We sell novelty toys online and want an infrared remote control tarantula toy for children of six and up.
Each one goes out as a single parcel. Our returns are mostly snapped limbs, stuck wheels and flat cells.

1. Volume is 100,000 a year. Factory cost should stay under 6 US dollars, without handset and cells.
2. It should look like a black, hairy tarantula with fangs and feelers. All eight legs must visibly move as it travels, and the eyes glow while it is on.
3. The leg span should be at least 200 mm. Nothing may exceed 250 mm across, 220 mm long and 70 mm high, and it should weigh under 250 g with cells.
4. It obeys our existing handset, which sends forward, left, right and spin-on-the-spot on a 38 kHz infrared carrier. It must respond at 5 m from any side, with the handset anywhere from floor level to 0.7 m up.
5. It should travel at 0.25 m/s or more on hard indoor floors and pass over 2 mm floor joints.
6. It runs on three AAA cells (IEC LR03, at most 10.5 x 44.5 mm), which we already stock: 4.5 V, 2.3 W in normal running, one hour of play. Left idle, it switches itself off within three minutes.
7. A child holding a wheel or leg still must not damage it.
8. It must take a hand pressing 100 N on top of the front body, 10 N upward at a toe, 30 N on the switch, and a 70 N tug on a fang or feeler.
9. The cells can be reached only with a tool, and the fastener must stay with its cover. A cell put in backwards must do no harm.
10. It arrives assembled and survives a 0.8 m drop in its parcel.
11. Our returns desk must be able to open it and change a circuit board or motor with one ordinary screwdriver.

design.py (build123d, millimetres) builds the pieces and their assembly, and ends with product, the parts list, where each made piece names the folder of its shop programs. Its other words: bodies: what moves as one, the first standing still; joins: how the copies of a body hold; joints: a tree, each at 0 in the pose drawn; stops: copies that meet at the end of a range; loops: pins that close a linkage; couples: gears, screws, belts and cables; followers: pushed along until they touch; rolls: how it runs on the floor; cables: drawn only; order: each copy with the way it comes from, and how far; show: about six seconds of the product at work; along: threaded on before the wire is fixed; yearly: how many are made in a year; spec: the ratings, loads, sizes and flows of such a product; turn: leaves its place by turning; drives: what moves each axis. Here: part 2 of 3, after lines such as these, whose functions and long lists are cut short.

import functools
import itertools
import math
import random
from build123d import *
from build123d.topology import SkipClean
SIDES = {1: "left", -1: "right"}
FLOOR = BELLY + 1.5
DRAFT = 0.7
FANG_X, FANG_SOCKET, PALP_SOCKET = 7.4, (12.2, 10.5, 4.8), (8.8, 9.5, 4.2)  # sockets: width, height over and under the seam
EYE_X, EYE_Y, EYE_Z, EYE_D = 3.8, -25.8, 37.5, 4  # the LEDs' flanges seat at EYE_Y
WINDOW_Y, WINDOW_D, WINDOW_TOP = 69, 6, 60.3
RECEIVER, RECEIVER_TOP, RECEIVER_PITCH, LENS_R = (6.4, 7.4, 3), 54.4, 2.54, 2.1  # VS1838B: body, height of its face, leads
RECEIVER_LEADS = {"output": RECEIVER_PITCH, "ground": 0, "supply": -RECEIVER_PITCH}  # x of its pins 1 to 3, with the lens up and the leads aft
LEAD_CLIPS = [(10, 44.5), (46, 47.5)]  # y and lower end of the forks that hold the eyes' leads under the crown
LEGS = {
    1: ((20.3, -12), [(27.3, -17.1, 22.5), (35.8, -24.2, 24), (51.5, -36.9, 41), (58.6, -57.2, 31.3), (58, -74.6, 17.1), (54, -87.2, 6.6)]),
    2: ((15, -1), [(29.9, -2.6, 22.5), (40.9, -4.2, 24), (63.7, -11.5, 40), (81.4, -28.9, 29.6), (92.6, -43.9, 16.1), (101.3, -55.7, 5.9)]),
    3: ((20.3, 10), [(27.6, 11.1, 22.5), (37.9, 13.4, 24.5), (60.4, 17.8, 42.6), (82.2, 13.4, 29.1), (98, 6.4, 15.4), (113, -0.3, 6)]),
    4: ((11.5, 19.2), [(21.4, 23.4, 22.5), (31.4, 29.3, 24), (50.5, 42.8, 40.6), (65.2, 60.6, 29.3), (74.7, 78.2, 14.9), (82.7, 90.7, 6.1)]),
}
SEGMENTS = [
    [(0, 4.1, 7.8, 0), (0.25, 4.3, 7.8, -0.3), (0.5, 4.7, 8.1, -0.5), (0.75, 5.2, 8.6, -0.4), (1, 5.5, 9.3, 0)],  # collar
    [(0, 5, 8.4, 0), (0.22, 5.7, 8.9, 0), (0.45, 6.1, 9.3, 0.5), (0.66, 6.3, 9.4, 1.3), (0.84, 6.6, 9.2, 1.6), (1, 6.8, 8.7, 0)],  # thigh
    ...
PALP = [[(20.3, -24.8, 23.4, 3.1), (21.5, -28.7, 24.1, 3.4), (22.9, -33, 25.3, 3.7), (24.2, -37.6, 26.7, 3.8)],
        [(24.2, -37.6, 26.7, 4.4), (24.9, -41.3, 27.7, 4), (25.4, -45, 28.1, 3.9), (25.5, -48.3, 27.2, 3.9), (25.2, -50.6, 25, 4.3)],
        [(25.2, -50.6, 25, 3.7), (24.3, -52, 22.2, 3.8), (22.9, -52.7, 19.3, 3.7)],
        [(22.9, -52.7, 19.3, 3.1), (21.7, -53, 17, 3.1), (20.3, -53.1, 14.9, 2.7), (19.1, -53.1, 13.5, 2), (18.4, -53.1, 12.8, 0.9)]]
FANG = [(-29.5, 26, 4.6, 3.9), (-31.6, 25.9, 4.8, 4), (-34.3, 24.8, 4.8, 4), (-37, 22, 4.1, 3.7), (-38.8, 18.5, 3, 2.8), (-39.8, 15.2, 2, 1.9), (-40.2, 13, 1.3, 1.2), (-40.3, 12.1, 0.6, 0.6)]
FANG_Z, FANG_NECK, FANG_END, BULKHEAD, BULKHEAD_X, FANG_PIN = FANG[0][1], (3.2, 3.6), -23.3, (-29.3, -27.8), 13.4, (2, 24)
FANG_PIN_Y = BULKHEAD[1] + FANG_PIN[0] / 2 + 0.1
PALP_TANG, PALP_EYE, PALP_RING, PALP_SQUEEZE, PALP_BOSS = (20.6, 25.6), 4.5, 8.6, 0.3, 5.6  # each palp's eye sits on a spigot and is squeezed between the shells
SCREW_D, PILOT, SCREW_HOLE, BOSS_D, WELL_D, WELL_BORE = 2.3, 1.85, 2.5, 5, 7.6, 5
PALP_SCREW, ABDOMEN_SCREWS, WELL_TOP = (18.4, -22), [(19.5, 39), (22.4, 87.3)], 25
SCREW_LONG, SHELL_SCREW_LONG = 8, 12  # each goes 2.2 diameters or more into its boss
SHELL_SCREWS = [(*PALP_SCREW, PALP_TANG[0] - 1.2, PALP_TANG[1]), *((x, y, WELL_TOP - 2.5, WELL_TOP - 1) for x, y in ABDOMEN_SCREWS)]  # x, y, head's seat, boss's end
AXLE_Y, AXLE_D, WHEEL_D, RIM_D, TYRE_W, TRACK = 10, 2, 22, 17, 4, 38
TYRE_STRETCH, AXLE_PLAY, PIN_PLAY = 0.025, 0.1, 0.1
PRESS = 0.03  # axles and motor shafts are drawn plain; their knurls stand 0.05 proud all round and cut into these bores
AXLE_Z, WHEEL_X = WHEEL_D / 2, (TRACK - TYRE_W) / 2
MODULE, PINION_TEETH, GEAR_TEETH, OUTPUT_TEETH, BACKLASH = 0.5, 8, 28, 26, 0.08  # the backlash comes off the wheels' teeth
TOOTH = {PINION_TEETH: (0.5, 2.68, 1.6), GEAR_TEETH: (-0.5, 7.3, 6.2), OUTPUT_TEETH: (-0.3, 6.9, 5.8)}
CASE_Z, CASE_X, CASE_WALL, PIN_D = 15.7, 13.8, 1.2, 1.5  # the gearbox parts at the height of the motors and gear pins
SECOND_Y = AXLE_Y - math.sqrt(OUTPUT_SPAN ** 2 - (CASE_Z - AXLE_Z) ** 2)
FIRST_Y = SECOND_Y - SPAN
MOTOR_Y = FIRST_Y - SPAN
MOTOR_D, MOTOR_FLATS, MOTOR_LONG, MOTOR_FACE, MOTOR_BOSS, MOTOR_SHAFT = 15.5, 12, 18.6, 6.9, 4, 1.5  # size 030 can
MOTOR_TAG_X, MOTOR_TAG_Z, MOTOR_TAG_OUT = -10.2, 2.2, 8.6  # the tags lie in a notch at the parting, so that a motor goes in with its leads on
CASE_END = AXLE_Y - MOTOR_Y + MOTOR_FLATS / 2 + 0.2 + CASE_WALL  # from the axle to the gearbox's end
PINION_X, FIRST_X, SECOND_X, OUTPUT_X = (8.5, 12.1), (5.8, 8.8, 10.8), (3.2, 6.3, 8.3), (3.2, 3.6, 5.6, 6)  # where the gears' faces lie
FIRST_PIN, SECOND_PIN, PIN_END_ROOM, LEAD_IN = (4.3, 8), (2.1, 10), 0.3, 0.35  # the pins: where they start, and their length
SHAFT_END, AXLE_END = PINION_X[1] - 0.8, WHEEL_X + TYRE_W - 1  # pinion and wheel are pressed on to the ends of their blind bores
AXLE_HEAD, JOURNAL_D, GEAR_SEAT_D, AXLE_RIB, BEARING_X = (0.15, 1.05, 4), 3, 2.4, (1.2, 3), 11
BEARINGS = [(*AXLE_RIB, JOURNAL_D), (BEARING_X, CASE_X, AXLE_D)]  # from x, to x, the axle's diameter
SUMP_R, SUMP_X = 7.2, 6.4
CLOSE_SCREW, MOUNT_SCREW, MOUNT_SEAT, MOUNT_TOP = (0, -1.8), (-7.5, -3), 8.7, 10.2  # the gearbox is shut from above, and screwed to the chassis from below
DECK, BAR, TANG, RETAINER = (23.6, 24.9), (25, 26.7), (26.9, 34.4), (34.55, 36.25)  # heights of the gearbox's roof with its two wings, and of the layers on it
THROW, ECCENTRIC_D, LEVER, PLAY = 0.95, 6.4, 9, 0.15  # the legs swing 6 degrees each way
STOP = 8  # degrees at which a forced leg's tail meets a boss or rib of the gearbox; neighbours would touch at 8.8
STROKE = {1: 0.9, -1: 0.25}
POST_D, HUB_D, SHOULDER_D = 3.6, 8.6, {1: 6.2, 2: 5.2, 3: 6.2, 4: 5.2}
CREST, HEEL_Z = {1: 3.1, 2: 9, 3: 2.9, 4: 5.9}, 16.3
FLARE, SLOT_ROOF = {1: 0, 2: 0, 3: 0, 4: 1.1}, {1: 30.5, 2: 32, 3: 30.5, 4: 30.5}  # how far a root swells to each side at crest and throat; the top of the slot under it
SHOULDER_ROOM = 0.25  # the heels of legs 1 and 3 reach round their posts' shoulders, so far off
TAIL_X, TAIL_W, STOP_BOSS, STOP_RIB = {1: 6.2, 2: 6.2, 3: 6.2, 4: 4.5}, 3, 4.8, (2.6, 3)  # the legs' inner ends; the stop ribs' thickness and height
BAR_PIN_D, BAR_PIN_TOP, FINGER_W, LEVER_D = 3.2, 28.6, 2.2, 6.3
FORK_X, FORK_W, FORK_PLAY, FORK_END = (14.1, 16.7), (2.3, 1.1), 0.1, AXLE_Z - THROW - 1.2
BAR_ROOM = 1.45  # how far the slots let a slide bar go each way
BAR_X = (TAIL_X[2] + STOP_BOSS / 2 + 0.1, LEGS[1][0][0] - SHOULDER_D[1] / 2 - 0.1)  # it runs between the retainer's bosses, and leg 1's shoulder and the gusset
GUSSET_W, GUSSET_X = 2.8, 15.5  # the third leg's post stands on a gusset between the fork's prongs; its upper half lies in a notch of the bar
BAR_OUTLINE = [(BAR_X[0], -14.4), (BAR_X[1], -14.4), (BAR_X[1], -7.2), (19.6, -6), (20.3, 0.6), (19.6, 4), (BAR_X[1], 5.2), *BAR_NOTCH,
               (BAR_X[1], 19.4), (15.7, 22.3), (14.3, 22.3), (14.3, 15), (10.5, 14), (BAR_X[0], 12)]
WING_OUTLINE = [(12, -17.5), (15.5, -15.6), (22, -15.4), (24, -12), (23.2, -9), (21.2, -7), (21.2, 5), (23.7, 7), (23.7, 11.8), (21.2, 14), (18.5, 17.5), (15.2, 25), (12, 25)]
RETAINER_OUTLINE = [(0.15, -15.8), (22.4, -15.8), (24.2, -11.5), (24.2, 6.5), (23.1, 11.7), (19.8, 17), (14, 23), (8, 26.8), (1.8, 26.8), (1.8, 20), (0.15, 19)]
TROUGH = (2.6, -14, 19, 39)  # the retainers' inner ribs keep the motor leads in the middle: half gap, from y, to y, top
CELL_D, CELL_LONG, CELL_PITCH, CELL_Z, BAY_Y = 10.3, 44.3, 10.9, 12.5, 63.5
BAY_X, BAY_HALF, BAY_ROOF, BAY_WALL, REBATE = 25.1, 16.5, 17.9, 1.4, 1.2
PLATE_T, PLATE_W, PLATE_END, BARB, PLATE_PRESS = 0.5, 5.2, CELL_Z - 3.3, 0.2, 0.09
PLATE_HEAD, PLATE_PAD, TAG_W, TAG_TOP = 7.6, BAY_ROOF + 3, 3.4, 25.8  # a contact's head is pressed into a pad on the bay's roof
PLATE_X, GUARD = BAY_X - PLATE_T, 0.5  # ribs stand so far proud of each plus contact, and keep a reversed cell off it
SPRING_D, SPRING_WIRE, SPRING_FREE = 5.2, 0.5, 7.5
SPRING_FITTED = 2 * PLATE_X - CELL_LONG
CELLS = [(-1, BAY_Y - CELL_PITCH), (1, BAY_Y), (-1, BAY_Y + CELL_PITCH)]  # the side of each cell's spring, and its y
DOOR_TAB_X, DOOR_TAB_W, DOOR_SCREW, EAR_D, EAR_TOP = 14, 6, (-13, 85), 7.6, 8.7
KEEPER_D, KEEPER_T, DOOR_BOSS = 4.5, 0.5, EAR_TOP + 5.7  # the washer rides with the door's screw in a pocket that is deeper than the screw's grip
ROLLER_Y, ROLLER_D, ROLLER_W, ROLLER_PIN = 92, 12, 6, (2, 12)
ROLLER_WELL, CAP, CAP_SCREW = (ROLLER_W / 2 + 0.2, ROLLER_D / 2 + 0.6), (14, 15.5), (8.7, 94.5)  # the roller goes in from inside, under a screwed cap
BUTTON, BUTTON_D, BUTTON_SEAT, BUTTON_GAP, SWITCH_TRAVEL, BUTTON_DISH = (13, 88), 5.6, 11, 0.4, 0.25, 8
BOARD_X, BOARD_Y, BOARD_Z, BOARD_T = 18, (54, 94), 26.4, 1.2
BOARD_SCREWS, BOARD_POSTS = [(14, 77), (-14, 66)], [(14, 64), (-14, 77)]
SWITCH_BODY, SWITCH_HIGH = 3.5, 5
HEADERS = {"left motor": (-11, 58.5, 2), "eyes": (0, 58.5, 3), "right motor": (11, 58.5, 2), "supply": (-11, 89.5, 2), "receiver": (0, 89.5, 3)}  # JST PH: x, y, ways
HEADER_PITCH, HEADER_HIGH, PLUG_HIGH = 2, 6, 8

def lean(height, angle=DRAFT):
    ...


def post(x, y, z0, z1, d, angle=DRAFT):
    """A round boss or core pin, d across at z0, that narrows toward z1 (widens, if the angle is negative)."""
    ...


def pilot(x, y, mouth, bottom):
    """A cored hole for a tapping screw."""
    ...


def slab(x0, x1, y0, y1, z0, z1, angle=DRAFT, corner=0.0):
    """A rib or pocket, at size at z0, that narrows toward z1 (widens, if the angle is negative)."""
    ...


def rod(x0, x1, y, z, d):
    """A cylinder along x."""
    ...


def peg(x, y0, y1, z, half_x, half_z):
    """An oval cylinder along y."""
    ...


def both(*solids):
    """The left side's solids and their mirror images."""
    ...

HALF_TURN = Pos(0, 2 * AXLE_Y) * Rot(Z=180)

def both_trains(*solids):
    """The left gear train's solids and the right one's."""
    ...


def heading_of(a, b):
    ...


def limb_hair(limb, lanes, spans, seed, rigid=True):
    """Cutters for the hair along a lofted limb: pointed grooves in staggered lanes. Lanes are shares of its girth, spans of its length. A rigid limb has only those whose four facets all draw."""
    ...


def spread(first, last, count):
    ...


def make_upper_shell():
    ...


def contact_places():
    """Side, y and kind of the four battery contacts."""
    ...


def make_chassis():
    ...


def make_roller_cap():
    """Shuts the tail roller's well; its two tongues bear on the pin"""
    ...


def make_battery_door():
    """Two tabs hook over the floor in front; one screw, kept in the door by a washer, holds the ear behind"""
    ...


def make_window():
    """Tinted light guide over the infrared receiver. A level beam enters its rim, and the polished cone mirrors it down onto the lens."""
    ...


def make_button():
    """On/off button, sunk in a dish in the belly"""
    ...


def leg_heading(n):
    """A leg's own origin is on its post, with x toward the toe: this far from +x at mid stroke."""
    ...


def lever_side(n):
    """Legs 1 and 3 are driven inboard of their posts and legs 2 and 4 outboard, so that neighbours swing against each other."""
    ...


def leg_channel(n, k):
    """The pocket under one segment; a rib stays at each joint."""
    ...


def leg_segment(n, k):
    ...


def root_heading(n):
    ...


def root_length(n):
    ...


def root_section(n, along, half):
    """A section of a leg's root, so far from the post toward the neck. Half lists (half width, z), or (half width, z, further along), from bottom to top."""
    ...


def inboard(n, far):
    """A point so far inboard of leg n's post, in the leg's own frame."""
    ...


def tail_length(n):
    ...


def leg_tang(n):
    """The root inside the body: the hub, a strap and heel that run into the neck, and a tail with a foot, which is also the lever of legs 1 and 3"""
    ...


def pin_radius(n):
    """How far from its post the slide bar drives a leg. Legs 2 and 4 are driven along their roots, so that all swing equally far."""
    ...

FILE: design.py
def leg_cores(n):
    """All that is hollow under a leg: the channels, the room for its post and shoulder, and the slots in root and lever, in which the slide bar's fingers and pins work."""
    half, start, end = (BAR_PIN_D + PLAY) / 2 if lever_side(n) > 0 else 1.1, HUB_D / 2 - 0.2, root_length(n) + 0.1
    roof = lambda along: max(BAR_PIN_TOP + 0.2, SLOT_ROOF[n] - max(along - CREST[n], 0))
    section = lambda along, way: root_section(n, along, [(half + lean(BAR[1] - 14), 14, way * lean(roof(along) - 14)), (half - lean(roof(along) - BAR[1]), roof(along))])
    bends = [along for along in (CREST[n], CREST[n] + SLOT_ROOF[n] - BAR_PIN_TOP - 0.2) if start + 0.4 < along < end - 0.4]
    cores = [post(0, 0, TANG[0], TANG[1], POST_D + PLAY), Solid.make_loft([section(start, -1), *(section(along, 0) for along in bends), section(end, 1)], ruled=True)]
    if lever_side(n) < 0:
        with BuildPart() as slot:
            with BuildSketch(Plane.XY.offset(TANG[0] - 0.5)):
                SlotCenterPoint(inboard(n, LEVER - 1.5), inboard(n, LEVER + 0.15), BAR_PIN_D + PLAY + 0.03)
            extrude(amount=TANG[1] - TANG[0] - 1.7, taper=DRAFT)
        cores += [slot.part, post(0, 0, TANG[0], DECK[1], SHOULDER_D[n] + 2 * SHOULDER_ROOM, -DRAFT)]
    return [*(leg_channel(n, k) for k in range(len(SEGMENTS))), *cores]


@functools.cache
def leg_solid(n):
    """A leg before it is cored out: five segments with their hair, and the tang."""
    hair = [(spread(0.25, 0.75, 7), (0.35, 0.97)), (spread(0.24, 0.76, 11), (0.04, 0.4, 0.74, 0.99)), (spread(0.24, 0.76, 11), (0.02, 0.3, 0.63, 0.97)),
            (spread(0.24, 0.76, 10), (0.04, 0.5, 0.97)), (spread(0.25, 0.75, 8), (0.04, 0.44, 0.84))]
    flanks, tang = [u for lane in (0.04, 0.1, 0.205) for u in (lane, 1 - lane)], leg_tang(n)
    with BuildPart() as leg, SkipClean():
        for k, (lanes, spans) in enumerate(hair):
            segment = leg_segment(n, k)
            streaks = limb_hair(segment, flanks, (0.08, 0.62) if k == 4 else (0.06, 0.5, 0.94), k) if k else []
            add(segment.cut(*limb_hair(segment, lanes, spans, 10 * n + k), *streaks), clean=False)
        add(tang, clean=False)
    return leg.part


@functools.cache
def make_left_leg(n):
    solid, cores = leg_solid(n), leg_cores(n)
    with BuildPart() as leg, SkipClean():
        add(solid, clean=False)
        add(cores, mode=Mode.SUBTRACT, clean=False)
    return leg.part


def mirrored(part, plane):
    with BuildPart() as other:
        mirror(part, plane)
    return other.part


def make_right_leg(n):
    return mirrored(make_left_leg(n), Plane.XZ)


def horn(rows, before=None, after=None):
    """A loft through ovals (centre, half width, half depth) that stand square to the line through their centres."""
    line = [before or rows[0][0], *(r[0] for r in rows), after or rows[-1][0]]
    ways = [(b - a).normalized() for a, b in zip(line, line[2:])]
    planes = [Plane(r[0], x_dir=Vector(1, 0, 0) - w * w.X, z_dir=w) for r, w in zip(rows, ways)]
    return Solid.make_loft([Wire([Edge.make_ellipse(r[1], r[2], plane)]) for r, plane in zip(rows, planes)])


@functools.cache
def make_left_palp():
    with BuildPart() as palp:
        for k, rows in enumerate(PALP):
            segment = horn([(Vector(*r[:3]), r[3], r[3]) for r in rows], Vector(*PALP[k - 1][-2][:3]) if k else None, Vector(*PALP[k + 1][1][:3]) if k + 1 < len(PALP) else None)
            add(segment.cut(*limb_hair(segment, spread(0.06, 0.94, 8), ((0.4, 0.95), (0.06, 0.5), (0.1, 0.95), (0.06, 0.6))[k], k, rigid=False)))
        with BuildSketch(Plane.XY.offset(PALP_TANG[0] - PALP_SQUEEZE / 2)):
            with Locations(PALP_SCREW):
                Circle(PALP_RING / 2)
            SlotCenterPoint((Vector(PALP_SCREW) + Vector(PALP[0][0][:2])) / 2, PALP[0][0][:2], 6)
            with Locations(PALP_SCREW):
                Circle(PALP_EYE / 2, mode=Mode.SUBTRACT)
        extrude(amount=PALP_TANG[1] - PALP_TANG[0] + PALP_SQUEEZE)
    return palp.part


def make_right_palp():
    return mirrored(make_left_palp(), Plane.YZ)


def make_fang():
    root = FANG[0][0]
    with BuildPart() as fang:
        claw = horn([(Vector(0, y, z), wide, deep) for y, z, wide, deep in FANG])
        add(claw.cut(*limb_hair(claw, spread(0.06, 0.94, 10), (0.06, 0.3, 0.54), 5, rigid=False)))
        add(peg(0, root - 0.5, FANG_END, FANG_Z, *FANG_NECK))
        add(rod(-FANG_X, FANG_X, FANG_PIN_Y, FANG_Z, FANG_PIN[0] - 0.08), mode=Mode.SUBTRACT)
    return fang.part


# ---------------------------------------------------------------- gearbox
def case_ribs(root):
    """The ribs that carry motors, pins and axles in either half of the gearbox, from the height root to the parting."""
    rib = lambda x0, x1, y0, y1: slab(x0, x1, y0, y1, CASE_Z, root, -DRAFT)
    wall, flat = CASE_X - CASE_WALL / 2, MOTOR_Y + MOTOR_FLATS / 2 + 0.2
    return both_trains(rib(MOTOR_FACE + 0.15, MOTOR_FACE + 1.25, AXLE_Y - CASE_END + CASE_WALL / 2, flat - 0.6), rib(-wall, FIRST_X[0] - 0.3, flat, flat + 1.1),
                       rib(3.1, FIRST_X[0] - 0.2, flat + 0.5, FIRST_Y + 2), rib(*AXLE_RIB, SECOND_Y - 2, AXLE_Y + 3.7),
                       *(rib(BEARING_X, wall, y - half, y + half) for y, half in ((FIRST_Y, 1.9), (SECOND_Y, 1.9), (AXLE_Y, 3.2))))


def seat_places():
    """From x, to x, y and diameter of the seats for motor and pins, which the two halves grip."""
    return [(MOTOR_FACE - 0.5, MOTOR_FACE + 2, MOTOR_Y, MOTOR_BOSS), *((x - PIN_END_ROOM, x + long + PIN_END_ROOM, y, PIN_D) for (x, long), y in ((FIRST_PIN, FIRST_Y), (SECOND_PIN, SECOND_Y)))]


def case_seats(way):
    """The seats of the tray (way -1) or the cover (1), with lead-ins at them and beside the gears, and the notch for the motor's tags."""
    mouth = lambda x0, x1, y, half: slab(x0, x1, y - half, y + half, CASE_Z + way * LEAD_IN, CASE_Z - way * 0.05, -35)
    end = AXLE_Y - CASE_END
    return both_trains(*(rod(x0, x1, y, CASE_Z, d) for x0, x1, y, d in seat_places()), *(mouth(x0 + 0.25, x1 - 0.25, y, d / 2 - 0.1) for x0, x1, y, d in seat_places()),
                       mouth(FIRST_X[0] - 0.18, BEARING_X - 0.02, FIRST_Y, 2.2), mouth(AXLE_RIB[1] + 0.02, BEARING_X - 0.02, SECOND_Y, 2.2),
                       slab(MOTOR_TAG_X - 1.2, MOTOR_TAG_X + 1.2, end - 1, end + CASE_WALL + 0.15, CASE_Z + way * (MOTOR_TAG_Z + 1.2), CASE_Z - way, -DRAFT))


def axle_bores():
    return both_trains(*(rod(x0 - 0.5, x1 + 0.5, AXLE_Y, AXLE_Z, d + AXLE_PLAY) for x0, x1, d in BEARINGS))


def case_box(less, z, angle=DRAFT):
    return slab(less - CASE_X, CASE_X - less, AXLE_Y - CASE_END + less, AXLE_Y + CASE_END - less, CASE_Z, z, angle, 1.5 - less)


def tray_body(share):
    """The tray, this share of its wall under the outside: round under the motors, with a sump for the output gears."""
    with BuildPart() as body:
        with BuildSketch(Plane.YZ):
            with Locations((AXLE_Y, CASE_Z)):
                SlotCenterToCenter(2 * (AXLE_Y - MOTOR_Y), 2 * (CASE_Z - FLOOR - share))
        extrude(amount=CASE_X + 1, both=True)
        add(case_box(CASE_WALL * share, 0), mode=Mode.INTERSECT)
        half = SUMP_X + 1.1 - share
        add(rod(-CASE_X, CASE_X, AXLE_Y, AXLE_Z, 2 * (SUMP_R + 1 - share)) & slab(-half, half, -20, 40, FLOOR + 0.5 + share, 0))
    return body.part


def make_gearbox_tray():
    with BuildPart() as tray:
        add(tray_body(0))
        add(tray_body(1), mode=Mode.SUBTRACT)
        inner = tray_body(0.5)
        add([rib & inner for rib in case_ribs(0)])
        add(both_trains(post(*CLOSE_SCREW, DECK[0], FLOOR + 0.5, BOSS_D - 0.3, -DRAFT)))
        slots = [slab(x0 - 0.5, x1 + 0.5, AXLE_Y - d / 2 - 0.8, AXLE_Y + d / 2 + 0.8, AXLE_Z, CASE_Z + 1, -2) for x0, x1, d in BEARINGS]
        add([*case_seats(-1), *axle_bores(), *both_trains(*slots, pilot(*CLOSE_SCREW, DECK[0], DECK[0] - 8), post(*CLOSE_SCREW, DECK[0] - 9.2, 0, 2.4, -DRAFT),
                                                          post(*MOUNT_SCREW, FLOOR + 2, 0, WELL_D + 0.4, -DRAFT))], mode=Mode.SUBTRACT)
    return tray.part


def tail_room(n):
    """How far to each side of its post's y a leg's tail can go."""
    return tail_length(n) * math.sin(math.radians(STOP)) + TAIL_W / 2


def retainer_screws():
    """Their bosses are stops for the tails beside them."""
    return [(TAIL_X[n], LEGS[n][0][1] + way * (tail_room(n) + STOP_BOSS / 2)) for n, way in ((2, -1), (2, 1), (4, 1))]


def stop_ribs():
    """The other stops: one ahead of the first tail, one between the third and the fourth."""
    (thick, high), first, x = STOP_RIB, LEGS[1][0][1] - tail_room(1), TAIL_X[1] + 1.5
    return [slab(-x, x, *span, DECK[1], DECK[1] + high) for span in ((first - thick, first), (LEGS[3][0][1] + tail_room(3), LEGS[4][0][1] - tail_room(4)))]


def wing_gusset():
    """The gusset's lower half; it stays 1 mm clear of the tyre's shoulder."""
    rows = [(FORK_X[1] + 1.6, DECK[0] + 0.01), (FORK_X[1] - 0.7, DECK[0] - 1.3), (CASE_X + 0.2, CASE_Z + 1)]
    return Solid.make_loft([Wire.make_polygon([(x, AXLE_Y + way * (GUSSET_W / 2 - lean(DECK[0] - z)), z) for x, way in ((CASE_X - 0.5, -1), (end, -1), (end, 1), (CASE_X - 0.5, 1))]) for end, z in rows], ruled=True)


def make_gearbox_cover():
    """The gearbox's upper half; its wings carry the legs' posts and the slide bars."""
    with BuildPart() as cover:
        add(case_box(0, DECK[1], -DRAFT))
        with BuildSketch(Plane.XY.offset(DECK[0])) as wings:
            Polygon(*WING_OUTLINE, align=None)
            fillet([v for v in wings.vertices() if v.X > CASE_X], 1.5)
            mirror(about=Plane.YZ)
        extrude(amount=DECK[1] - DECK[0])
        add(case_box(CASE_WALL, DECK[0]), mode=Mode.SUBTRACT)
        add([*case_ribs(DECK[0] + 0.5), *both(wing_gusset())])
        # Tongues are the upper halves of the axles' bearings, and two tabs locate the cover in the tray.
        add(both_trains(*(slab(x0, x1, AXLE_Y - d / 2 - 0.8, AXLE_Y + d / 2 + 0.8, CASE_Z, AXLE_Z) for x0, x1, d in BEARINGS), post(*MOUNT_SCREW, MOUNT_TOP, DECK[0] + 0.5, BOSS_D - 0.3, -DRAFT),
                        slab(CASE_WALL - CASE_X + 0.05, CASE_WALL - CASE_X + 1.2, MOUNT_SCREW[1] - 2.5, MOUNT_SCREW[1] + 2.5, CASE_Z, CASE_Z - 2, 3),
                        slab(CASE_WALL / 2 - CASE_X, CASE_WALL - CASE_X + 1.2, MOUNT_SCREW[1] - 2.5, MOUNT_SCREW[1] + 2.5, CASE_Z, DECK[0] + 0.5, -DRAFT)))
        tip = RETAINER[1] - 0.4
        add(both(slab(GUSSET_X, LEGS[3][0][0] - POST_D / 2, AXLE_Y - GUSSET_W / 2, AXLE_Y + GUSSET_W / 2, DECK[1], BAR[1], 0, 0.6)))
        add([*stop_ribs(), *both(*(post(*pivot, DECK[1], TANG[0], SHOULDER_D[n]) for n, (pivot, _) in LEGS.items()), *(post(*pivot, TANG[0], tip, POST_D) for pivot, _ in LEGS.values()),
                                 *(post(*pivot, tip, RETAINER[1], POST_D - 2 * lean(tip - TANG[0]), 45) for pivot, _ in LEGS.values()),
                                 *(post(*at, DECK[1], RETAINER[0], STOP_BOSS) for at in retainer_screws()))])
        near, far = ECCENTRIC_D / 2 - BAR_ROOM - 0.2, ECCENTRIC_D / 2 + FORK_W[0] + BAR_ROOM + 0.5
        add([*case_seats(1), *axle_bores(), *both_trains(post(*CLOSE_SCREW, DECK[0] - 0.1, DECK[1], SCREW_HOLE, 0), pilot(*MOUNT_SCREW, MOUNT_TOP, DECK[0] - 0.5)),
             *both(*(slab(FORK_X[0] - 0.17, FORK_X[1] + 0.25, AXLE_Y + way * near, AXLE_Y + way * far, DECK[0] - 0.1, DECK[1], 0) for way in (1, -1)),
                   *(pilot(*at, RETAINER[0], DECK[1]) for at in retainer_screws()))], mode=Mode.SUBTRACT)
    return cover.part


def teeth(count):
    """An involute gear's outline. Pinions are shifted out and wheels in, which keeps eight teeth from being undercut."""
    (shift, tip, root), pitch, pressure = TOOTH[count], MODULE * count / 2, math.radians(20)
    base, thick = pitch * math.cos(pressure), math.pi / 2 + 2 * shift * math.tan(pressure) - (count != PINION_TEETH) * BACKLASH / MODULE
    involute = lambda r: math.tan(a := math.acos(min(base / r, 1))) - a
    half = lambda r: thick / count + involute(pitch) - involute(r)
    radii, edges = [base + (tip - base) * share for share in (0, 0.1, 0.35, 0.65, 1)], []
    for k in range(count):
        at = lambda r, angle: Vector(r, 0).rotate(Axis.Z, math.degrees(angle) + 360 * k / count)
        up, down = [at(r, -half(r)) for r in radii], [at(r, half(r)) for r in radii[::-1]]
        feet = [at(root, -half(root)), at(root, half(root)), at(root, 2 * math.pi / count - half(root))]
        edges += [Edge.make_line(feet[0], up[0]), Edge.make_spline(up), Edge.make_line(up[-1], down[0]), Edge.make_spline(down), Edge.make_line(down[-1], feet[1]), Edge.make_line(*feet[1:])]
    return Face(Wire(edges))

def gear(rings, hubs, bore, blind=None):
    """Rings of teeth (count, from, to) and plain hubs (d, from, to) along z, on one bore with a lead-in. A blind bore ends at that z."""
    z0, z1 = min(r[1] for r in rings + hubs), max(r[2] for r in rings + hubs)
    with BuildPart() as wheel:
        for count, start, end in rings:
            extrude(Pos(Z=start) * teeth(count), end - start, dir=(0, 0, 1))
        for d, start, end in hubs:
            add(post(0, 0, start, end, d, 0))
        add([post(0, 0, z0, blind or z1, bore, 0), post(0, 0, z0, z0 + 0.3, bore + 0.25, 30)], mode=Mode.SUBTRACT)
    return wheel.part


def make_motor_pinion():
    return gear([(PINION_TEETH, *PINION_X)], [], MOTOR_SHAFT - PRESS, SHAFT_END)


def make_first_gear():
    return gear([(PINION_TEETH, *FIRST_X[:2]), (GEAR_TEETH, FIRST_X[1], FIRST_X[2] - 0.2)], [(3.6, FIRST_X[1], FIRST_X[2])], PIN_D + PIN_PLAY)


def make_second_gear():
    return gear([(PINION_TEETH, *SECOND_X[:2]), (GEAR_TEETH, *SECOND_X[1:])], [(3.1, SECOND_X[2], FIRST_X[2])], PIN_D + PIN_PLAY)


def make_output_gear():
    return gear([(OUTPUT_TEETH, *OUTPUT_X[1:3])], [(5.2, OUTPUT_X[0], OUTPUT_X[3])], GEAR_SEAT_D - PRESS)


def axle_outline():
    (start, shoulder, head), r, seat = AXLE_HEAD, AXLE_D / 2, GEAR_SEAT_D / 2
    return [(0, start), (head / 2 - 0.2, start), (head / 2, start + 0.2), (head / 2, shoulder), (JOURNAL_D / 2, shoulder), (JOURNAL_D / 2, OUTPUT_X[0]), (seat, OUTPUT_X[0]),
            (seat, OUTPUT_X[3] - 0.2), (r, OUTPUT_X[3] + 0.2), (r, AXLE_END - 0.3), (r - 0.2, AXLE_END), (0, AXLE_END)]


def make_axle():
    """Headed in steps: the output gear passes clear over the wheel's knurl, and is pressed over its own against the journal's shoulder."""
    with BuildPart() as axle:
        with BuildSketch(Plane.XZ):
            Polygon(*axle_outline(), align=None)
        revolve(axis=Axis.Z)
    return axle.part


def tyre_seat():
    """The rim's outline (r, z), with the bead that keeps the tyre on."""
    r, z = RIM_D / 2, WHEEL_X
    return [(r, z), (r, z + 1.2), (r + 0.5, z + 1.6), (r + 0.5, z + TYRE_W - 1.6), (r, z + TYRE_W - 1.2), (r, z + TYRE_W)]


def make_wheel():
    """The wheel, with the eccentric that drives the slide bar on its inner face."""
    r, end, start = RIM_D / 2, WHEEL_X + TYRE_W, CASE_X + 0.25
    with BuildPart() as wheel:
        with BuildSketch(Plane.XZ):
            Polygon((0, WHEEL_X), *tyre_seat(), (r - 1.1, end), (r - 1.2, WHEEL_X + 1.4), (2.3, WHEEL_X + 1.4), (2.2, end), (0, end), align=None)
        revolve(axis=Axis.Z)
        add(post(THROW, 0, start, WHEEL_X, ECCENTRIC_D, 0))
        add([post(0, 0, start, AXLE_END, AXLE_D - PRESS, 0), post(0, 0, start, start + 0.4, AXLE_D + 0.25, 30)], mode=Mode.SUBTRACT)
    return wheel.part


def make_tyre():
    """Stretched over the rim."""
    with BuildPart() as tyre:
        with BuildSketch(Plane.XZ) as section:
            Polygon(*((r * (1 - TYRE_STRETCH), z) for r, z in tyre_seat()[::-1]), (WHEEL_D / 2, WHEEL_X), (WHEEL_D / 2, WHEEL_X + TYRE_W), align=None)
            fillet(section.vertices().group_by(Axis.X)[-1], 1)
        revolve(axis=Axis.Z)
    return tyre.part


def make_tail_roller():
    r, half, hub = ROLLER_D / 2, ROLLER_W / 2, ROLLER_PIN[0] / 2 + 0.08
    with BuildPart() as roller:
        with BuildSketch(Plane.XZ):
            with BuildLine():
                side = Polyline((r - 0.7, half - 0.3), (r - 1.7, half - 0.3), (r - 1.8, 0.7), (hub + 1.15, 0.7), (hub + 1.05, half), (hub + 0.2, half), (hub, half - 0.3), (hub, 0))
                mirror(side, Plane.XZ)
                ThreePointArc((r - 0.7, half - 0.3), (r, 0), (r - 0.7, 0.3 - half))
            make_face()
        revolve(axis=Axis.Z)
    return roller.part


# ---------------------------------------------------------------- leg linkage
def pin_heading(n):
    return 180 if lever_side(n) < 0 else root_heading(n)


def bar_pin(n):
    """Where the slide bar's pin for leg n stands at mid stroke."""
    return Vector(LEGS[n][0]) + Vector(pin_radius(n), 0).rotate(Axis.Z, pin_heading(n))


def leg_turn(n, stroke):
    """How far the slide bar has turned a left leg from the middle, anticlockwise."""
    arm = bar_pin(n) - Vector(LEGS[n][0])
    return math.degrees(math.atan2(arm.X * stroke, arm.length ** 2 + arm.Y * stroke))


def prong(way):
    """One prong of the fork: flat toward the eccentric, tapered behind, with a fillet at its root."""
    rows, gap = [(BAR[0], FORK_W[0] + 0.4), (BAR[0] - 0.6, FORK_W[0]), (FORK_END, FORK_W[1])], (ECCENTRIC_D + FORK_PLAY) / 2
    wires = []
    for z, thick in rows:
        x0, x1, y = FORK_X[0] + lean(BAR[0] - z), FORK_X[1] - lean(BAR[0] - z), AXLE_Y + way * (gap + (AXLE_Z - z) * lean(1, 0.55))
        wires.append(Wire.make_polygon([(x0, y, z), (x1, y, z), (x1, y + way * thick, z), (x0, y + way * thick, z)]))
    return Solid.make_loft(wires, ruled=True)


@functools.cache
def make_left_slide_bar():
    """The eccentric works in its fork, which springs when a leg is forced or held. Pins drive legs 1 and 3, and round-ended fingers legs 2 and 4."""
    with BuildPart() as bar:
        with BuildSketch(Plane.XY.offset(BAR[0])) as plate:
            Polygon(*BAR_OUTLINE, align=None)
            fillet(plate.vertices(), 0.6)
            with Locations(LEGS[2][0]):
                SlotCenterToCenter(2 * BAR_ROOM - 0.4, SHOULDER_D[2] + 0.4, rotation=90, mode=Mode.SUBTRACT)
        extrude(amount=BAR[1] - BAR[0])
        with BuildSketch(Plane.XY.offset(BAR[0])):
            for n in (2, 4):
                root = Vector(LEGS[n][0]) + Vector(HUB_D / 2 + 0.2 + FINGER_W / 2, 0).rotate(Axis.Z, pin_heading(n))
                SlotCenterPoint((root + bar_pin(n)) / 2, root, FINGER_W)
        extrude(amount=BAR_PIN_TOP - 0.4 - BAR[0], taper=DRAFT)
        add([prong(1), prong(-1), *(post(*tuple(bar_pin(n))[:2], BAR[0], BAR_PIN_TOP - 0.3, BAR_PIN_D + 2 * lean(BAR[1] - BAR[0])) for n in LEGS),
             *(post(*tuple(bar_pin(n))[:2], BAR_PIN_TOP - 0.3, BAR_PIN_TOP, BAR_PIN_D - 2 * lean(BAR_PIN_TOP - 0.3 - BAR[1]), 45) for n in LEGS)])
    return bar.part


def make_right_slide_bar():
    return mirrored(make_left_slide_bar(), Plane.YZ)


@functools.cache
def make_left_retainer():
    """Holds four legs down on their posts, and shuts the linkage off from the leads."""
    gap, start, end, top = TROUGH
    with BuildPart() as retainer:
        with BuildSketch(Plane.XY.offset(RETAINER[0])) as plate:
            Polygon(*RETAINER_OUTLINE, align=None)
            fillet([v for v in plate.vertices() if v.X > gap], 2.6)
        extrude(amount=RETAINER[1] - RETAINER[0])
        chamfer([e for e in retainer.faces().sort_by(Axis.Z)[-1].edges() if e.center().X > gap], 0.7)  # clears the dome
        add([slab(gap, gap + 1.2, start, end, RETAINER[1], top), slab(9.2, 10.4, start, end - 2, RETAINER[1], top),
             *(slab(9.8, 20, y - 0.6, y + 0.6, RETAINER[1], top - 0.5) for _, y in retainer_screws()[:2])])
        bore = POST_D + 0.1 - 2 * lean(RETAINER[0] - TANG[0])
        add([*(post(*pivot, *RETAINER, bore, 0) for pivot, _ in LEGS.values()), *(post(*pivot, RETAINER[0], RETAINER[0] + 0.35, bore + 0.6, 45) for pivot, _ in LEGS.values()),
             *(post(*at, *RETAINER, SCREW_HOLE, 0) for at in retainer_screws())], mode=Mode.SUBTRACT)
    return retainer.part


def make_right_retainer():
    return mirrored(make_left_retainer(), Plane.YZ)


# ---------------------------------------------------------------- contacts and board
def contact_outline(kind):
    """A contact's flat, about the cells' axes: a strip for each cell, its barbed head in the roof's pad, and over that the solder lug or the bridge."""
    strip, head, neck, pad = PLATE_W / 2, PLATE_HEAD / 2, BAY_ROOF + 0.4 - CELL_Z, PLATE_PAD - CELL_Z
    flank = [(strip, PLATE_END + 0.1 - CELL_Z, 0.8), (strip, neck, 0), (head - 0.3, neck, 0), (head + BARB, neck + 1.2, 0), (head + PLATE_PRESS / 2, neck + 1.2, 0), (head + PLATE_PRESS / 2, pad, 0)]
    shift = CELL_PITCH / 2 if kind == "bridge" else 0
    right = [(shift + x, y, r) for x, y, r in [*flank, (head + 0.7, pad, 0), (head + 0.7, pad + 1.8, 0.5)]]
    if kind == "bridge":
        right = [(shift - x, y, r) for x, y, r in flank[::-1]] + right
    else:
        right += [(TAG_W / 2, pad + 1.8, 0.3), (TAG_W / 2, TAG_TOP - CELL_Z, 0.6)]
    return right + [(-x, y, r) for x, y, r in right[::-1]]


LUG_HOLE = (0, TAG_TOP - CELL_Z - 1.7, 1.2)


def contact(kind):
    corners = contact_outline(kind)
    with BuildPart() as plate:
        with BuildSketch() as flat:
            Polygon(*(c[:2] for c in corners), align=None)
            for x, y, r in corners:
                if r:
                    fillet(flat.vertices().sort_by_distance((x, y, 0))[0], r)
            if kind == "end":
                with Locations(LUG_HOLE[:2]):
                    Circle(LUG_HOLE[2] / 2, mode=Mode.SUBTRACT)
        extrude(amount=PLATE_T)
    return plate.part


def make_end_contact():
    return contact("end")


def make_bridge_contact():
    return contact("bridge")


def make_contact_spring():
    with BuildPart() as spring:
        with BuildSketch():
            Circle(SPRING_D / 2)
            Circle(SPRING_D / 2 - SPRING_WIRE, mode=Mode.SUBTRACT)
        extrude(amount=SPRING_FITTED)
    return spring.part


def make_main_board():
    with BuildPart() as board:
        with BuildSketch():
            with Locations((0, sum(BOARD_Y) / 2)):
                RectangleRounded(2 * BOARD_X, BOARD_Y[1] - BOARD_Y[0], 2)
            with Locations(*BOARD_SCREWS):
                Circle(SCREW_HOLE / 2, mode=Mode.SUBTRACT)
        extrude(amount=BOARD_T)
    return board.part


# ---------------------------------------------------------------- bought parts
def turned(*outline):
    with BuildPart() as part:
        with BuildSketch(Plane.XZ):
            Polygon(*outline, align=None)
        revolve(axis=Axis.Z)
    return part.part


def make_screw(long):
    """Pan head tapping screw with a cross recess."""
    with BuildPart() as screw:
        add(turned((0, -long), (0.25, -long), (SCREW_D / 2, 1.84 - long), (SCREW_D / 2, 0), (2.2, 0), (2.2, 1.1), (1.45, 1.9), (0, 1.9)))
        with BuildSketch(Plane.XY.offset(0.9)):
            Rectangle(2.4, 0.6)
            Rectangle(0.6, 2.4)
        extrude(amount=1, mode=Mode.SUBTRACT)
    return screw.part


def make_keeper():
    """A push-on retaining washer; its thin lip, which catches in the thread, is drawn as a tight plain bore"""
    return turned(((SCREW_D - PRESS) / 2, 0), (KEEPER_D / 2, 0), (KEEPER_D / 2, KEEPER_T), ((SCREW_D - PRESS) / 2, KEEPER_T))


def make_dowel(d, long):
    return turned((0, 0), (0.4 * d, 0), (d / 2, d / 10), (d / 2, long - d / 10), (0.4 * d, long), (0, long))


def make_cell():
    r = CELL_D / 2
    return turned((0, 0), (r - 0.4, 0), (r, 0.5), (r, CELL_LONG - 1.7), (r - 0.4, CELL_LONG - 1.2), (1.85, CELL_LONG - 1.2), (1.85, CELL_LONG), (0, CELL_LONG))


def make_motor():
    """The can with its bearing bosses and two solder tags, along z."""
    back = MOTOR_FACE - MOTOR_LONG
    with BuildPart() as motor:
        with BuildSketch(Plane.XY.offset(back)):
            Circle(MOTOR_D / 2)
            Rectangle(MOTOR_FLATS, MOTOR_D, mode=Mode.INTERSECT)
        extrude(amount=MOTOR_LONG)
        add([post(0, 0, back - 0.7, MOTOR_FACE + 1.2, MOTOR_BOSS, 0), *(slab(-MOTOR_TAG_OUT, -5, y - 0.7, y + 0.7, MOTOR_TAG_X - 0.15, MOTOR_TAG_X + 0.15, 0) for y in (MOTOR_TAG_Z, -MOTOR_TAG_Z))])
        add(post(0, 0, back, MOTOR_FACE + 2, MOTOR_SHAFT + 0.04, 0), mode=Mode.SUBTRACT)
    return motor.part


def make_motor_shaft():
    return turned((0, MOTOR_FACE - MOTOR_LONG + 0.1), (MOTOR_SHAFT / 2, MOTOR_FACE - MOTOR_LONG + 0.1), (MOTOR_SHAFT / 2, SHAFT_END - 0.2), (MOTOR_SHAFT / 2 - 0.2, SHAFT_END), (0, SHAFT_END))


def make_eye():
    """A 4 mm LED: flange from z = -1 to 0, cropped leads behind it."""
    with BuildPart() as led:
        with BuildSketch(Plane.XZ):
            with BuildLine():
                Polyline((0, 5.6), (0, -1), (EYE_D / 2 + 0.3, -1), (EYE_D / 2 + 0.3, 0), (EYE_D / 2, 0), (EYE_D / 2, 5.6 - EYE_D / 2))
                RadiusArc((0, 5.6), (EYE_D / 2, 5.6 - EYE_D / 2), EYE_D / 2)
            make_face()
        revolve(axis=Axis.Z)
        add(both(slab(1, 1.5, -0.25, 0.25, -4, -1, 0)))
    return led.part


def make_receiver():
    """A VS1838B in its shield, lens up, its face at z = 0. Its three leads leave the end face, and are bent down clear of the socket."""
    end, level = RECEIVER[1] / 2, -RECEIVER[2] / 2
    with BuildPart() as receiver:
        Box(*RECEIVER, align=(Align.CENTER, Align.CENTER, Align.MAX))
        Cone(LENS_R, LENS_R - 0.3, 1, align=(Align.CENTER, Align.CENTER, Align.MIN))
        with Locations((0, 0, 0.25)):
            Sphere(LENS_R - 0.25)
        for x in RECEIVER_LEADS.values():
            add([slab(x - 0.25, x + 0.25, end, end + 2.5, level - 0.2, level + 0.2, 0), slab(x - 0.25, x + 0.25, end + 2.1, end + 2.5, level - 4, level, 0)])
    return receiver.part


def make_header(ways):
    """A shrouded, keyed JST PH header, without its solder tails."""
    half = (ways - 1) * HEADER_PITCH / 2
    with BuildPart() as header:
        Box(2 * half + 3.9, 4.5, HEADER_HIGH, align=(Align.CENTER, Align.CENTER, Align.MIN))
        add([slab(-half - 1.45, half + 1.45, -1.7, 1.7, 1.5, HEADER_HIGH, 0), slab(-0.6, 0.6, 1, 3, 2, HEADER_HIGH, 0)], mode=Mode.SUBTRACT)
    return header.part


def make_plug(ways):
    half = (ways - 1) * HEADER_PITCH / 2
    with BuildPart() as plug:
        add([slab(-half - 1.47, half + 1.47, -1.72, 1.72, 1.5, HEADER_HIGH + 1, 0), slab(-0.5, 0.5, 1, 2.2, 2.5, HEADER_HIGH + 1, 0), slab(-half - 1.9, half + 1.9, -2.2, 2.2, HEADER_HIGH + 1, PLUG_HIGH, 0)])
    return plug.part


def make_switch():
    """A 6 x 6 tact switch, hanging from z = 0."""
    with BuildPart() as switch:
        Box(6, 6, SWITCH_BODY, align=(Align.CENTER, Align.CENTER, Align.MAX))
        add(post(0, 0, -SWITCH_BODY, 1.5 - SWITCH_BODY + SWITCH_TRAVEL, 3.6, 0), mode=Mode.SUBTRACT)
    return switch.part


def make_switch_plunger():
    return turned((0, -SWITCH_HIGH), (1.75, -SWITCH_HIGH), (1.75, 1.5 - SWITCH_BODY), (0, 1.5 - SWITCH_BODY))


# ---------------------------------------------------------------- places
def on_axis(side, y, z, turn=0.0):
    """The place of a part of a gear train, built along z: on the left train's axis at y, z, or where that lies in the right train."""
    return (Location() if side > 0 else HALF_TURN) * Location(Plane((0, y, z), x_dir=(0, 1, 0), z_dir=(1, 0, 0))) * Rot(Z=turn)


def crank_turn(side):
    """The eccentric's angle that puts the slide bar where it stands."""
    return math.degrees(math.acos(side * STROKE[side] / THROW))


def train_turns(side):
    """The angles at which output gear, second gear, first gear and motor pinion mesh."""
    turns, axes = [crank_turn(side)], [(AXLE_Y, AXLE_Z), (SECOND_Y, CASE_Z), (FIRST_Y, CASE_Z), (MOTOR_Y, CASE_Z)]
    for a, b, count in zip(axes, axes[1:], (OUTPUT_TEETH, GEAR_TEETH, GEAR_TEETH)):
        line = heading_of(a, b)
        pitch = 360 / PINION_TEETH
        turns.append(line + 180 + pitch / 2 + (line - turns[-1]) * count / PINION_TEETH % pitch)
    return turns


def leg_place(n, side):
    angle = leg_heading(n) + leg_turn(n, STROKE[side])
    return Location((side * LEGS[n][0][0], LEGS[n][0][1], 0), angle if side > 0 else 180 - angle)


def across_bay(side, x, y):
    """At x from the bay's middle on that side, with z pointing outward and y up."""
    return Location(Plane((side * x, y, CELL_Z), x_dir=(0, side, 0), z_dir=(side, 0, 0)))


def in_train(side, x, y, z):
    return [x, y, z] if side > 0 else [-x, 2 * AXLE_Y - y, z]


BOARD_TOP = BOARD_Z + BOARD_T

if __name__ == "__main__":
    fang, eye, motor, shaft, axle, wheel, tyre = make_fang(), make_eye(), make_motor(), make_motor_shaft(), make_axle(), make_wheel(), make_tyre()
    pinion, first, second, output = make_motor_pinion(), make_first_gear(), make_second_gear(), make_output_gear()
    short_pin, long_pin, screw, shell_screw = make_dowel(PIN_D, FIRST_PIN[1]), make_dowel(PIN_D, SECOND_PIN[1]), make_screw(SCREW_LONG), make_screw(SHELL_SCREW_LONG)
    cell, spring, plates = make_cell(), make_contact_spring(), {"end": make_end_contact(), "bridge": make_bridge_contact()}
    headers, plugs = {ways: make_header(ways) for ways in (2, 3)}, {ways: make_plug(ways) for ways in (2, 3)}
    assembly = Compound(children=[
        Location() * make_chassis(),  # Chassis-1
        Location() * make_upper_shell(),  # Upper shell-1
        leg_place(1, 1) * make_left_leg(1),  # Left leg one-1
        leg_place(2, 1) * make_left_leg(2),  # Left leg two-1
        leg_place(3, 1) * make_left_leg(3),  # Left leg three-1
        leg_place(4, 1) * make_left_leg(4),  # Left leg four-1
        leg_place(1, -1) * make_right_leg(1),  # Right leg one-1
        leg_place(2, -1) * make_right_leg(2),  # Right leg two-1
        leg_place(3, -1) * make_right_leg(3),  # Right leg three-1
        leg_place(4, -1) * make_right_leg(4),  # Right leg four-1
        Location() * make_left_palp(),  # Left palp-1
        Location() * make_right_palp(),  # Right palp-1
        *[Pos(side * FANG_X, 0) * fang for side in SIDES],  # Fang
        on_axis(1, FANG_PIN_Y, FANG_Z) * Pos(Z=-FANG_PIN[1] / 2) * make_dowel(*FANG_PIN),  # Fang pin-1
        *[Pos(side * EYE_X, EYE_Y, EYE_Z) * Rot(X=90) * eye for side in SIDES],  # Eye LED
        Pos(0, WINDOW_Y) * make_window(),  # Window-1
        Pos(0, WINDOW_Y, RECEIVER_TOP) * make_receiver(),  # Infrared receiver-1
        Location() * make_gearbox_tray(),  # Gearbox tray-1
        Location() * make_gearbox_cover(),  # Gearbox cover-1
        *[on_axis(side, MOTOR_Y, CASE_Z) * motor for side in SIDES],  # Motor
        *[on_axis(side, MOTOR_Y, CASE_Z) * shaft for side in SIDES],  # Motor shaft
        *[on_axis(side, MOTOR_Y, CASE_Z, train_turns(side)[3]) * pinion for side in SIDES],  # Motor pinion
        *[on_axis(side, FIRST_Y, CASE_Z, train_turns(side)[2]) * first for side in SIDES],  # First gear
        *[on_axis(side, SECOND_Y, CASE_Z, train_turns(side)[1]) * second for side in SIDES],  # Second gear
        *[on_axis(side, AXLE_Y, AXLE_Z, crank_turn(side)) * output for side in SIDES],  # Output gear
        *[on_axis(side, FIRST_Y, CASE_Z) * Pos(Z=FIRST_PIN[0]) * short_pin for side in SIDES],  # First gear pin
        *[on_axis(side, SECOND_Y, CASE_Z) * Pos(Z=SECOND_PIN[0]) * long_pin for side in SIDES],  # Second gear pin
        *[on_axis(side, AXLE_Y, AXLE_Z) * axle for side in SIDES],  # Axle
        *[on_axis(side, AXLE_Y, AXLE_Z, crank_turn(side)) * wheel for side in SIDES],  # Wheel
        *[on_axis(side, AXLE_Y, AXLE_Z) * tyre for side in SIDES],  # Tyre
        Pos(0, STROKE[1]) * make_left_slide_bar(),  # Left slide bar-1
        Pos(0, STROKE[-1]) * make_right_slide_bar(),  # Right slide bar-1
        Location() * make_left_retainer(),  # Left retainer-1
        Location() * make_right_retainer(),  # Right retainer-1
        on_axis(1, ROLLER_Y, ROLLER_D / 2) * make_tail_roller(),  # Tail roller-1
        on_axis(1, ROLLER_Y, ROLLER_D / 2) * Pos(Z=-ROLLER_PIN[1] / 2) * make_dowel(*ROLLER_PIN),  # Roller pin-1
        Location() * make_roller_cap(),  # Roller cap-1
        Location() * make_battery_door(),  # Battery door-1
        *[across_bay(side, PLATE_X, y) * plates[kind] for side, y, kind in contact_places() if kind == "end"],  # End contact
        *[across_bay(side, PLATE_X, y) * plates[kind] for side, y, kind in contact_places() if kind == "bridge"],  # Bridge contact
        *[across_bay(side, PLATE_X - SPRING_FITTED, y) * spring for side, y in CELLS],  # Contact spring
        *[across_bay(-side, SPRING_FITTED - PLATE_X, y) * cell for side, y in CELLS],  # Cell
        Pos(0, 0, BOARD_Z) * make_main_board(),  # Main board-1
        *[Pos(x, y, BOARD_TOP) * headers[ways] for x, y, ways in HEADERS.values() if ways == 2],  # Two-way header
        *[Pos(x, y, BOARD_TOP) * headers[ways] for x, y, ways in HEADERS.values() if ways == 3],  # Three-way header
        *[Pos(x, y, BOARD_TOP) * plugs[ways] for x, y, ways in HEADERS.values() if ways == 2],  # Two-way plug
        *[Pos(x, y, BOARD_TOP) * plugs[ways] for x, y, ways in HEADERS.values() if ways == 3],  # Three-way plug
        Pos(*BUTTON, BOARD_Z) * make_switch(),  # Tact switch-1
        Pos(*BUTTON, BOARD_Z) * make_switch_plunger(),  # Switch plunger-1
        Pos(*BUTTON) * make_button(),  # Button-1
        *[Pos(side * x, y, seat) * Rot(X=180) * shell_screw for side in SIDES for x, y, seat, _ in SHELL_SCREWS],  # Shell screw
        *[Pos(*in_train(side, *CLOSE_SCREW, DECK[1])) * screw for side in SIDES],  # Gearbox screw
        *[Pos(*in_train(side, *MOUNT_SCREW, MOUNT_SEAT)) * Rot(X=180) * screw for side in SIDES],  # Mounting screw
        *[Pos(side * x, y, RETAINER[1]) * screw for side in SIDES for x, y in retainer_screws()],  # Retainer screw
        *[Pos(side * CAP_SCREW[0], CAP_SCREW[1], CAP[1]) * screw for side in SIDES],  # Cap screw
        *[Pos(x, y, BOARD_TOP) * screw for x, y in BOARD_SCREWS],  # Board screw
        Pos(*DOOR_SCREW, EAR_TOP - 1.3) * Rot(X=180) * shell_screw,  # Door screw-1
        Pos(*DOOR_SCREW, DOOR_BOSS - KEEPER_T - 0.1) * make_keeper(),  # Keeper washer-1
    ])


# ---------------------------------------------------------------- product
UP, DOWN, BACK, ACROSS = [0, 0, 1], [0, 0, -1], [0, 1, 0], [1, 0, 0]
BLACK = "#1c1c1e plastic"
LEG_NAMES = {1: "one", 2: "two", 3: "three", 4: "four"}
COPY = {1: 1, -1: 2}


def leg_name(n, side):
    return f"{SIDES[side].title()} leg {LEG_NAMES[n]}"


def made(name, material, finish=BLACK):
    return {name: {"folder": name.lower().replace(" ", "_"), "material": material, "finish": finish}}


def copies(name, count):
    return [f"{name}-{k + 1}" for k in range(count)]


def side_bodies(side):
    k, name = COPY[side], SIDES[side]
    return {f"{name} wheel": [f"Axle-{k}", f"Output gear-{k}", f"Wheel-{k}", f"Tyre-{k}"], f"{name} second gear": [f"Second gear-{k}"], f"{name} first gear": [f"First gear-{k}"],
            f"{name} rotor": [f"Motor shaft-{k}", f"Motor pinion-{k}"], f"{name} bar": [f"{name.title()} slide bar-1"], **{f"{name} leg {n}": [leg_name(n, side) + "-1"] for n in LEGS}}


def side_joints(side):
    name, swing = SIDES[side], lambda n, stroke: lever_side(n) * (leg_turn(n, stroke) - leg_turn(n, STROKE[side]))
    joint = lambda what, kind, at, axis, **more: {"name": f"{name} {what}", "type": kind, "on": "body", "moves": f"{name} {what}", "at": at, "axis": axis, **more}
    return [*(joint(what, "hinge", in_train(side, x, y, z), ACROSS) for what, x, y, z in
              (("wheel", BEARING_X, AXLE_Y, AXLE_Z), ("second gear", SECOND_X[1], SECOND_Y, CASE_Z), ("first gear", FIRST_X[1], FIRST_Y, CASE_Z), ("rotor", MOTOR_FACE, MOTOR_Y, CASE_Z))),
            joint("bar", "slide", [side * sum(BAR_X) / 2, 0, sum(BAR) / 2], BACK, range=[-THROW - STROKE[side], THROW - STROKE[side]]),
            *(joint(f"leg {n}", "hinge", [side * x, y, sum(TANG) / 2], [0, 0, side * lever_side(n)], range=[swing(n, -THROW), swing(n, THROW)]) for n, ((x, y), _) in LEGS.items())]


def side_loops(side):
    name, turn = SIDES[side], math.radians(crank_turn(side))
    eccentric = in_train(side, sum(FORK_X) / 2, AXLE_Y + THROW * math.cos(turn), AXLE_Z + THROW * math.sin(turn))
    return [{"type": "slot", "between": [f"{name} bar", f"{name} wheel"], "at": eccentric, "axis": ACROSS, "along": UP},
            *({"type": "slot", "between": [f"{name} leg {n}", f"{name} bar"], "at": [side * pin.X, pin.Y, (TANG[0] + BAR_PIN_TOP) / 2], "axis": UP,
               "along": list(Vector(side * (pin.X - x), pin.Y - y).normalized())} for n, ((x, y), _) in LEGS.items() for pin in [bar_pin(n) + Vector(0, STROKE[side])])]


def side_couples(side):
    k, name = COPY[side], SIDES[side]
    stages = [("second gear", "wheel", OUTPUT_TEETH, "Second gear", "Output gear"), ("first gear", "second gear", GEAR_TEETH, "First gear", "Second gear"), ("rotor", "first gear", GEAR_TEETH, "Motor pinion", "First gear")]
    return [{"follows": f"{name} {a}", "drive": f"{name} {b}", "ratio": -count / PINION_TEETH, "between": [f"{c}-{k}", f"{d}-{k}"]} for a, b, count, c, d in stages]


def side_steps(side):
    """Axle, second gear, first gear and motor are laid into the tray one after another; each rolls into mesh with the one before."""
    k, name, out = COPY[side], SIDES[side], [side, 0, 0]
    on = lambda copy, travel=25: {"put": [f"{copy}-{k}"], "from": out, "travel": travel}
    return [{"group": f"{name} wheel", "steps": [{"put": [f"Wheel-{k}"]}, on("Tyre", 8)]},
            {"group": f"{name} axle", "steps": [{"put": [f"Axle-{k}"]}, on("Output gear"), {"put": [f"@{name} wheel"], "from": out, "travel": 10}]},
            {"group": f"{name} second gear", "steps": [{"put": [f"Second gear pin-{k}"]}, on("Second gear", 12)]},
            {"group": f"{name} first gear", "steps": [{"put": [f"First gear pin-{k}"]}, on("First gear", 10)]},
            {"group": f"{name} motor", "steps": [{"put": [f"Motor-{k}", f"Motor shaft-{k}"]}, on("Motor pinion", 6)]},
            *({"put": [f"@{name} {part}"], "from": UP, "travel": 25} for part in ("axle", "second gear", "first gear", "motor"))]


def lead(colour, *points):
    """A 28 AWG lead through points (x, y, z, way)."""
    return {"d": 0.9, "finish": f"{colour} plastic", "through": [["body", [x, y, z], way] for x, y, z, way in points]}


def pin_of(header, k):
    x, y, ways = HEADERS[header]
    return x + (k - (ways - 1) / 2) * HEADER_PITCH, y, BOARD_TOP + PLUG_HIGH, DOWN


def over(header, k, rise, way=BACK):
    x, y, z, _ = pin_of(header, k)
    return x - way[0] * rise, y - way[1] * rise, z + rise, way


def leads():
    out, high, face, lane_z = [], BOARD_TOP + PLUG_HIGH, MOTOR_Y - MOTOR_TAG_OUT + 0.4, RETAINER[1] + 0.6
    for k, colour in enumerate(("red", "black")):
        lane, z = -0.5 + k, CASE_Z + (1 - 2 * k) * MOTOR_TAG_Z
        out.append(lead(colour, (MOTOR_TAG_X + 0.15, face, z, ACROSS), (lane - 4, face, z, ACROSS), (lane, face, z + 4, UP), (lane, face, lane_z - 5, UP), (lane, face + 5, lane_z, BACK),
                        (lane, TROUGH[2], lane_z, BACK), (lane, 29, 34, BACK), over("left motor", k, 5), pin_of("left motor", k)))
        x, y, _ = in_train(-1, MOTOR_TAG_X + 0.15, face, z)
        out.append(lead(colour, (x, y, z, [-1, 0, 0]), (x - 4 - 1.2 * k, y, z + 4, UP), (x - 4 - 1.2 * k, y, 30, UP), over("right motor", k, 5), pin_of("right motor", k)))
    # The eyes' and the receiver's leads are long enough for the upper shell to lie on its back behind the chassis; the slack folds into the abdomen, over the board
    fold = [(8, 55, 46, [1, 0.2, 0]), (24, 67, 43, BACK), (17, 84, 42, [-0.3, 1, 0]), (10, 94, 41, [-1, 0, 0]), (4.5, 85, 41, [0, -1, 0])]
    for x, k, lane, drop, colour in ((-EYE_X - 1.25, 0, -0.45, 0, "red"), (1.25 - EYE_X, 1, -0.45, 1, "black"), (EYE_X - 1.25, 1, 0.45, 1, "black"), (EYE_X + 1.25, 2, 0.45, 0, "red")):
        clipped = [(lane, y, end + 1.8 - drop, BACK) for y, end in LEAD_CLIPS]
        slack = [(a + lane * way[1], b - lane * way[0], z - drop, way) for a, b, z, way in fold]
        out.append(lead(colour, (x, EYE_Y + 4, EYE_Z, BACK), clipped[0], (lane, 28, 36.6 - drop, BACK), clipped[1], *slack, over("eyes", k, 4, [0, -1, 0]), pin_of("eyes", k)))
    for k, (x, colour) in enumerate(zip(RECEIVER_LEADS.values(), ("yellow", "black", "red"))):
        z = high + 8 + (k - 1) * 1.2
        out.append(lead(colour, (x, WINDOW_Y + RECEIVER[1] / 2 + 2.3, RECEIVER_TOP - RECEIVER[2] / 2 - 4, DOWN), (x - 2, 69, z, [-0.3, -1, 0]), (-13, 55, z, [-1, 0, 0]), (-23, 68, z, BACK),
                        over("receiver", k, z - high, [1, 0.6, 0]), pin_of("receiver", k)))
    lug = PLATE_X + PLATE_T / 2
    out.append(lead("red", (lug, BAY_Y - CELL_PITCH, TAG_TOP, UP), (18, 64, high, [-1, 1, 0]), (-5, 77, high + 2, [-1, 0.6, 0]), over("supply", 1, 4), pin_of("supply", 1)))
    out.append(lead("black", (-lug, BAY_Y + CELL_PITCH, TAG_TOP, UP), (-20, 80, high + 1, [0.6, 0.7, 0.4]), over("supply", 0, 4, [0.7, 0.7, 0]), pin_of("supply", 0)))
    return out

# Electrics. One rail: 4.5 V from three AAA cells, 0.5 A running and 1.2 A with both motors stalled, through plug J1, a polarity MOSFET and a 0.75 A resettable fuse against shorts.
#   Left and right motor (0.25 A running, 0.8 A stalled): a bridge of four 4 A MOSFETs each, plugs J2 and J3, two 28 AWG leads each. The two gates of a half bridge are one net,
#   so no command can short the supply; they change over only while a ninth MOSFET, which feeds both bridges, is off, and a motor is braked for 50 ms before it is reversed.
#   Stall: each bridge has a 0.15 ohm shunt, which the ATtiny404 reads. Over 0.42 A (1 W in the winding) for 0.5 s, that motor is off for 3 s.
#   Eyes (2 x 10 mA): a resistor each, plug J4.  Receiver (1 mA): a filter, and one input of the ATtiny404, plug J5.  One MOSFET switches both.
#   J5 follows the receiver pin for pin: 1 output (yellow), 2 ground (black), 3 supply (red).
#   Button: the tact switch under the board wakes the controller or puts it to sleep, which switches bridges, eyes and receiver off;
#   so do 120 s without a command, and the watchdog if the controller hangs. The motors stop 0.2 s after the signal is lost.
RATIO = GEAR_TEETH ** 2 * OUTPUT_TEETH / PINION_TEETH ** 3  # 39.8: 10,000 rpm and 0.4 mN m give 250 rpm, 0.29 m/s and, at 70%, 11 mN m
MOTOR = "brushed DC motor 030, 4.5 V 1 W, 10000 rpm, knurled shaft"
SWITCH = "tact switch 6 x 6 x 5, 3.2 N, 12 V 50 mA"

product = {
    "name": "Infrared remote-controlled tarantula",
    "yearly": 100000,
    "pieces": {
        **made("Chassis", "ABS"), **made("Upper shell", "ABS"), **made("Battery door", "ABS"), **made("Button", "ABS"), **made("Roller cap", "ABS"),
        **{name: piece for side in SIDES for n in LEGS for name, piece in made(leg_name(n, side), "ABS").items()},
        **made("Left palp", "TPE"), **made("Right palp", "TPE"), **made("Fang", "TPE"), **made("Window", "PC", "#38343a plastic"),
        **made("Gearbox tray", "ABS", "dark grey plastic"), **made("Gearbox cover", "ABS", "dark grey plastic"),
        **made("Left retainer", "ABS", "dark grey plastic"), **made("Right retainer", "ABS", "dark grey plastic"),
        **made("Motor pinion", "acetal (POM)", "white plastic"), **made("First gear", "acetal (POM)", "white plastic"),
        **made("Second gear", "acetal (POM)", "white plastic"), **made("Output gear", "acetal (POM)", "white plastic"),
        **made("Left slide bar", "acetal (POM)", "grey plastic"), **made("Right slide bar", "acetal (POM)", "grey plastic"),
        **made("Wheel", "PA6", "grey plastic"), **made("Tyre", "TPE", "black rubber"), **made("Tail roller", "acetal (POM)"),
        **made("Axle", "bolt steel 23MnB4", "nickel"), **made("End contact", "brass C260", "nickel"), **made("Bridge contact", "brass C260", "nickel"),
        **made("Contact spring", "spring steel", "nickel"), **made("Main board", "FR4", "green plastic"),
        "Motor": {"bought": MOTOR, "finish": "zinc steel", "material": "steel", "grams": 11.5},
        "Motor shaft": {"bought": MOTOR, "finish": "steel", "material": "steel", "grams": 0.3},
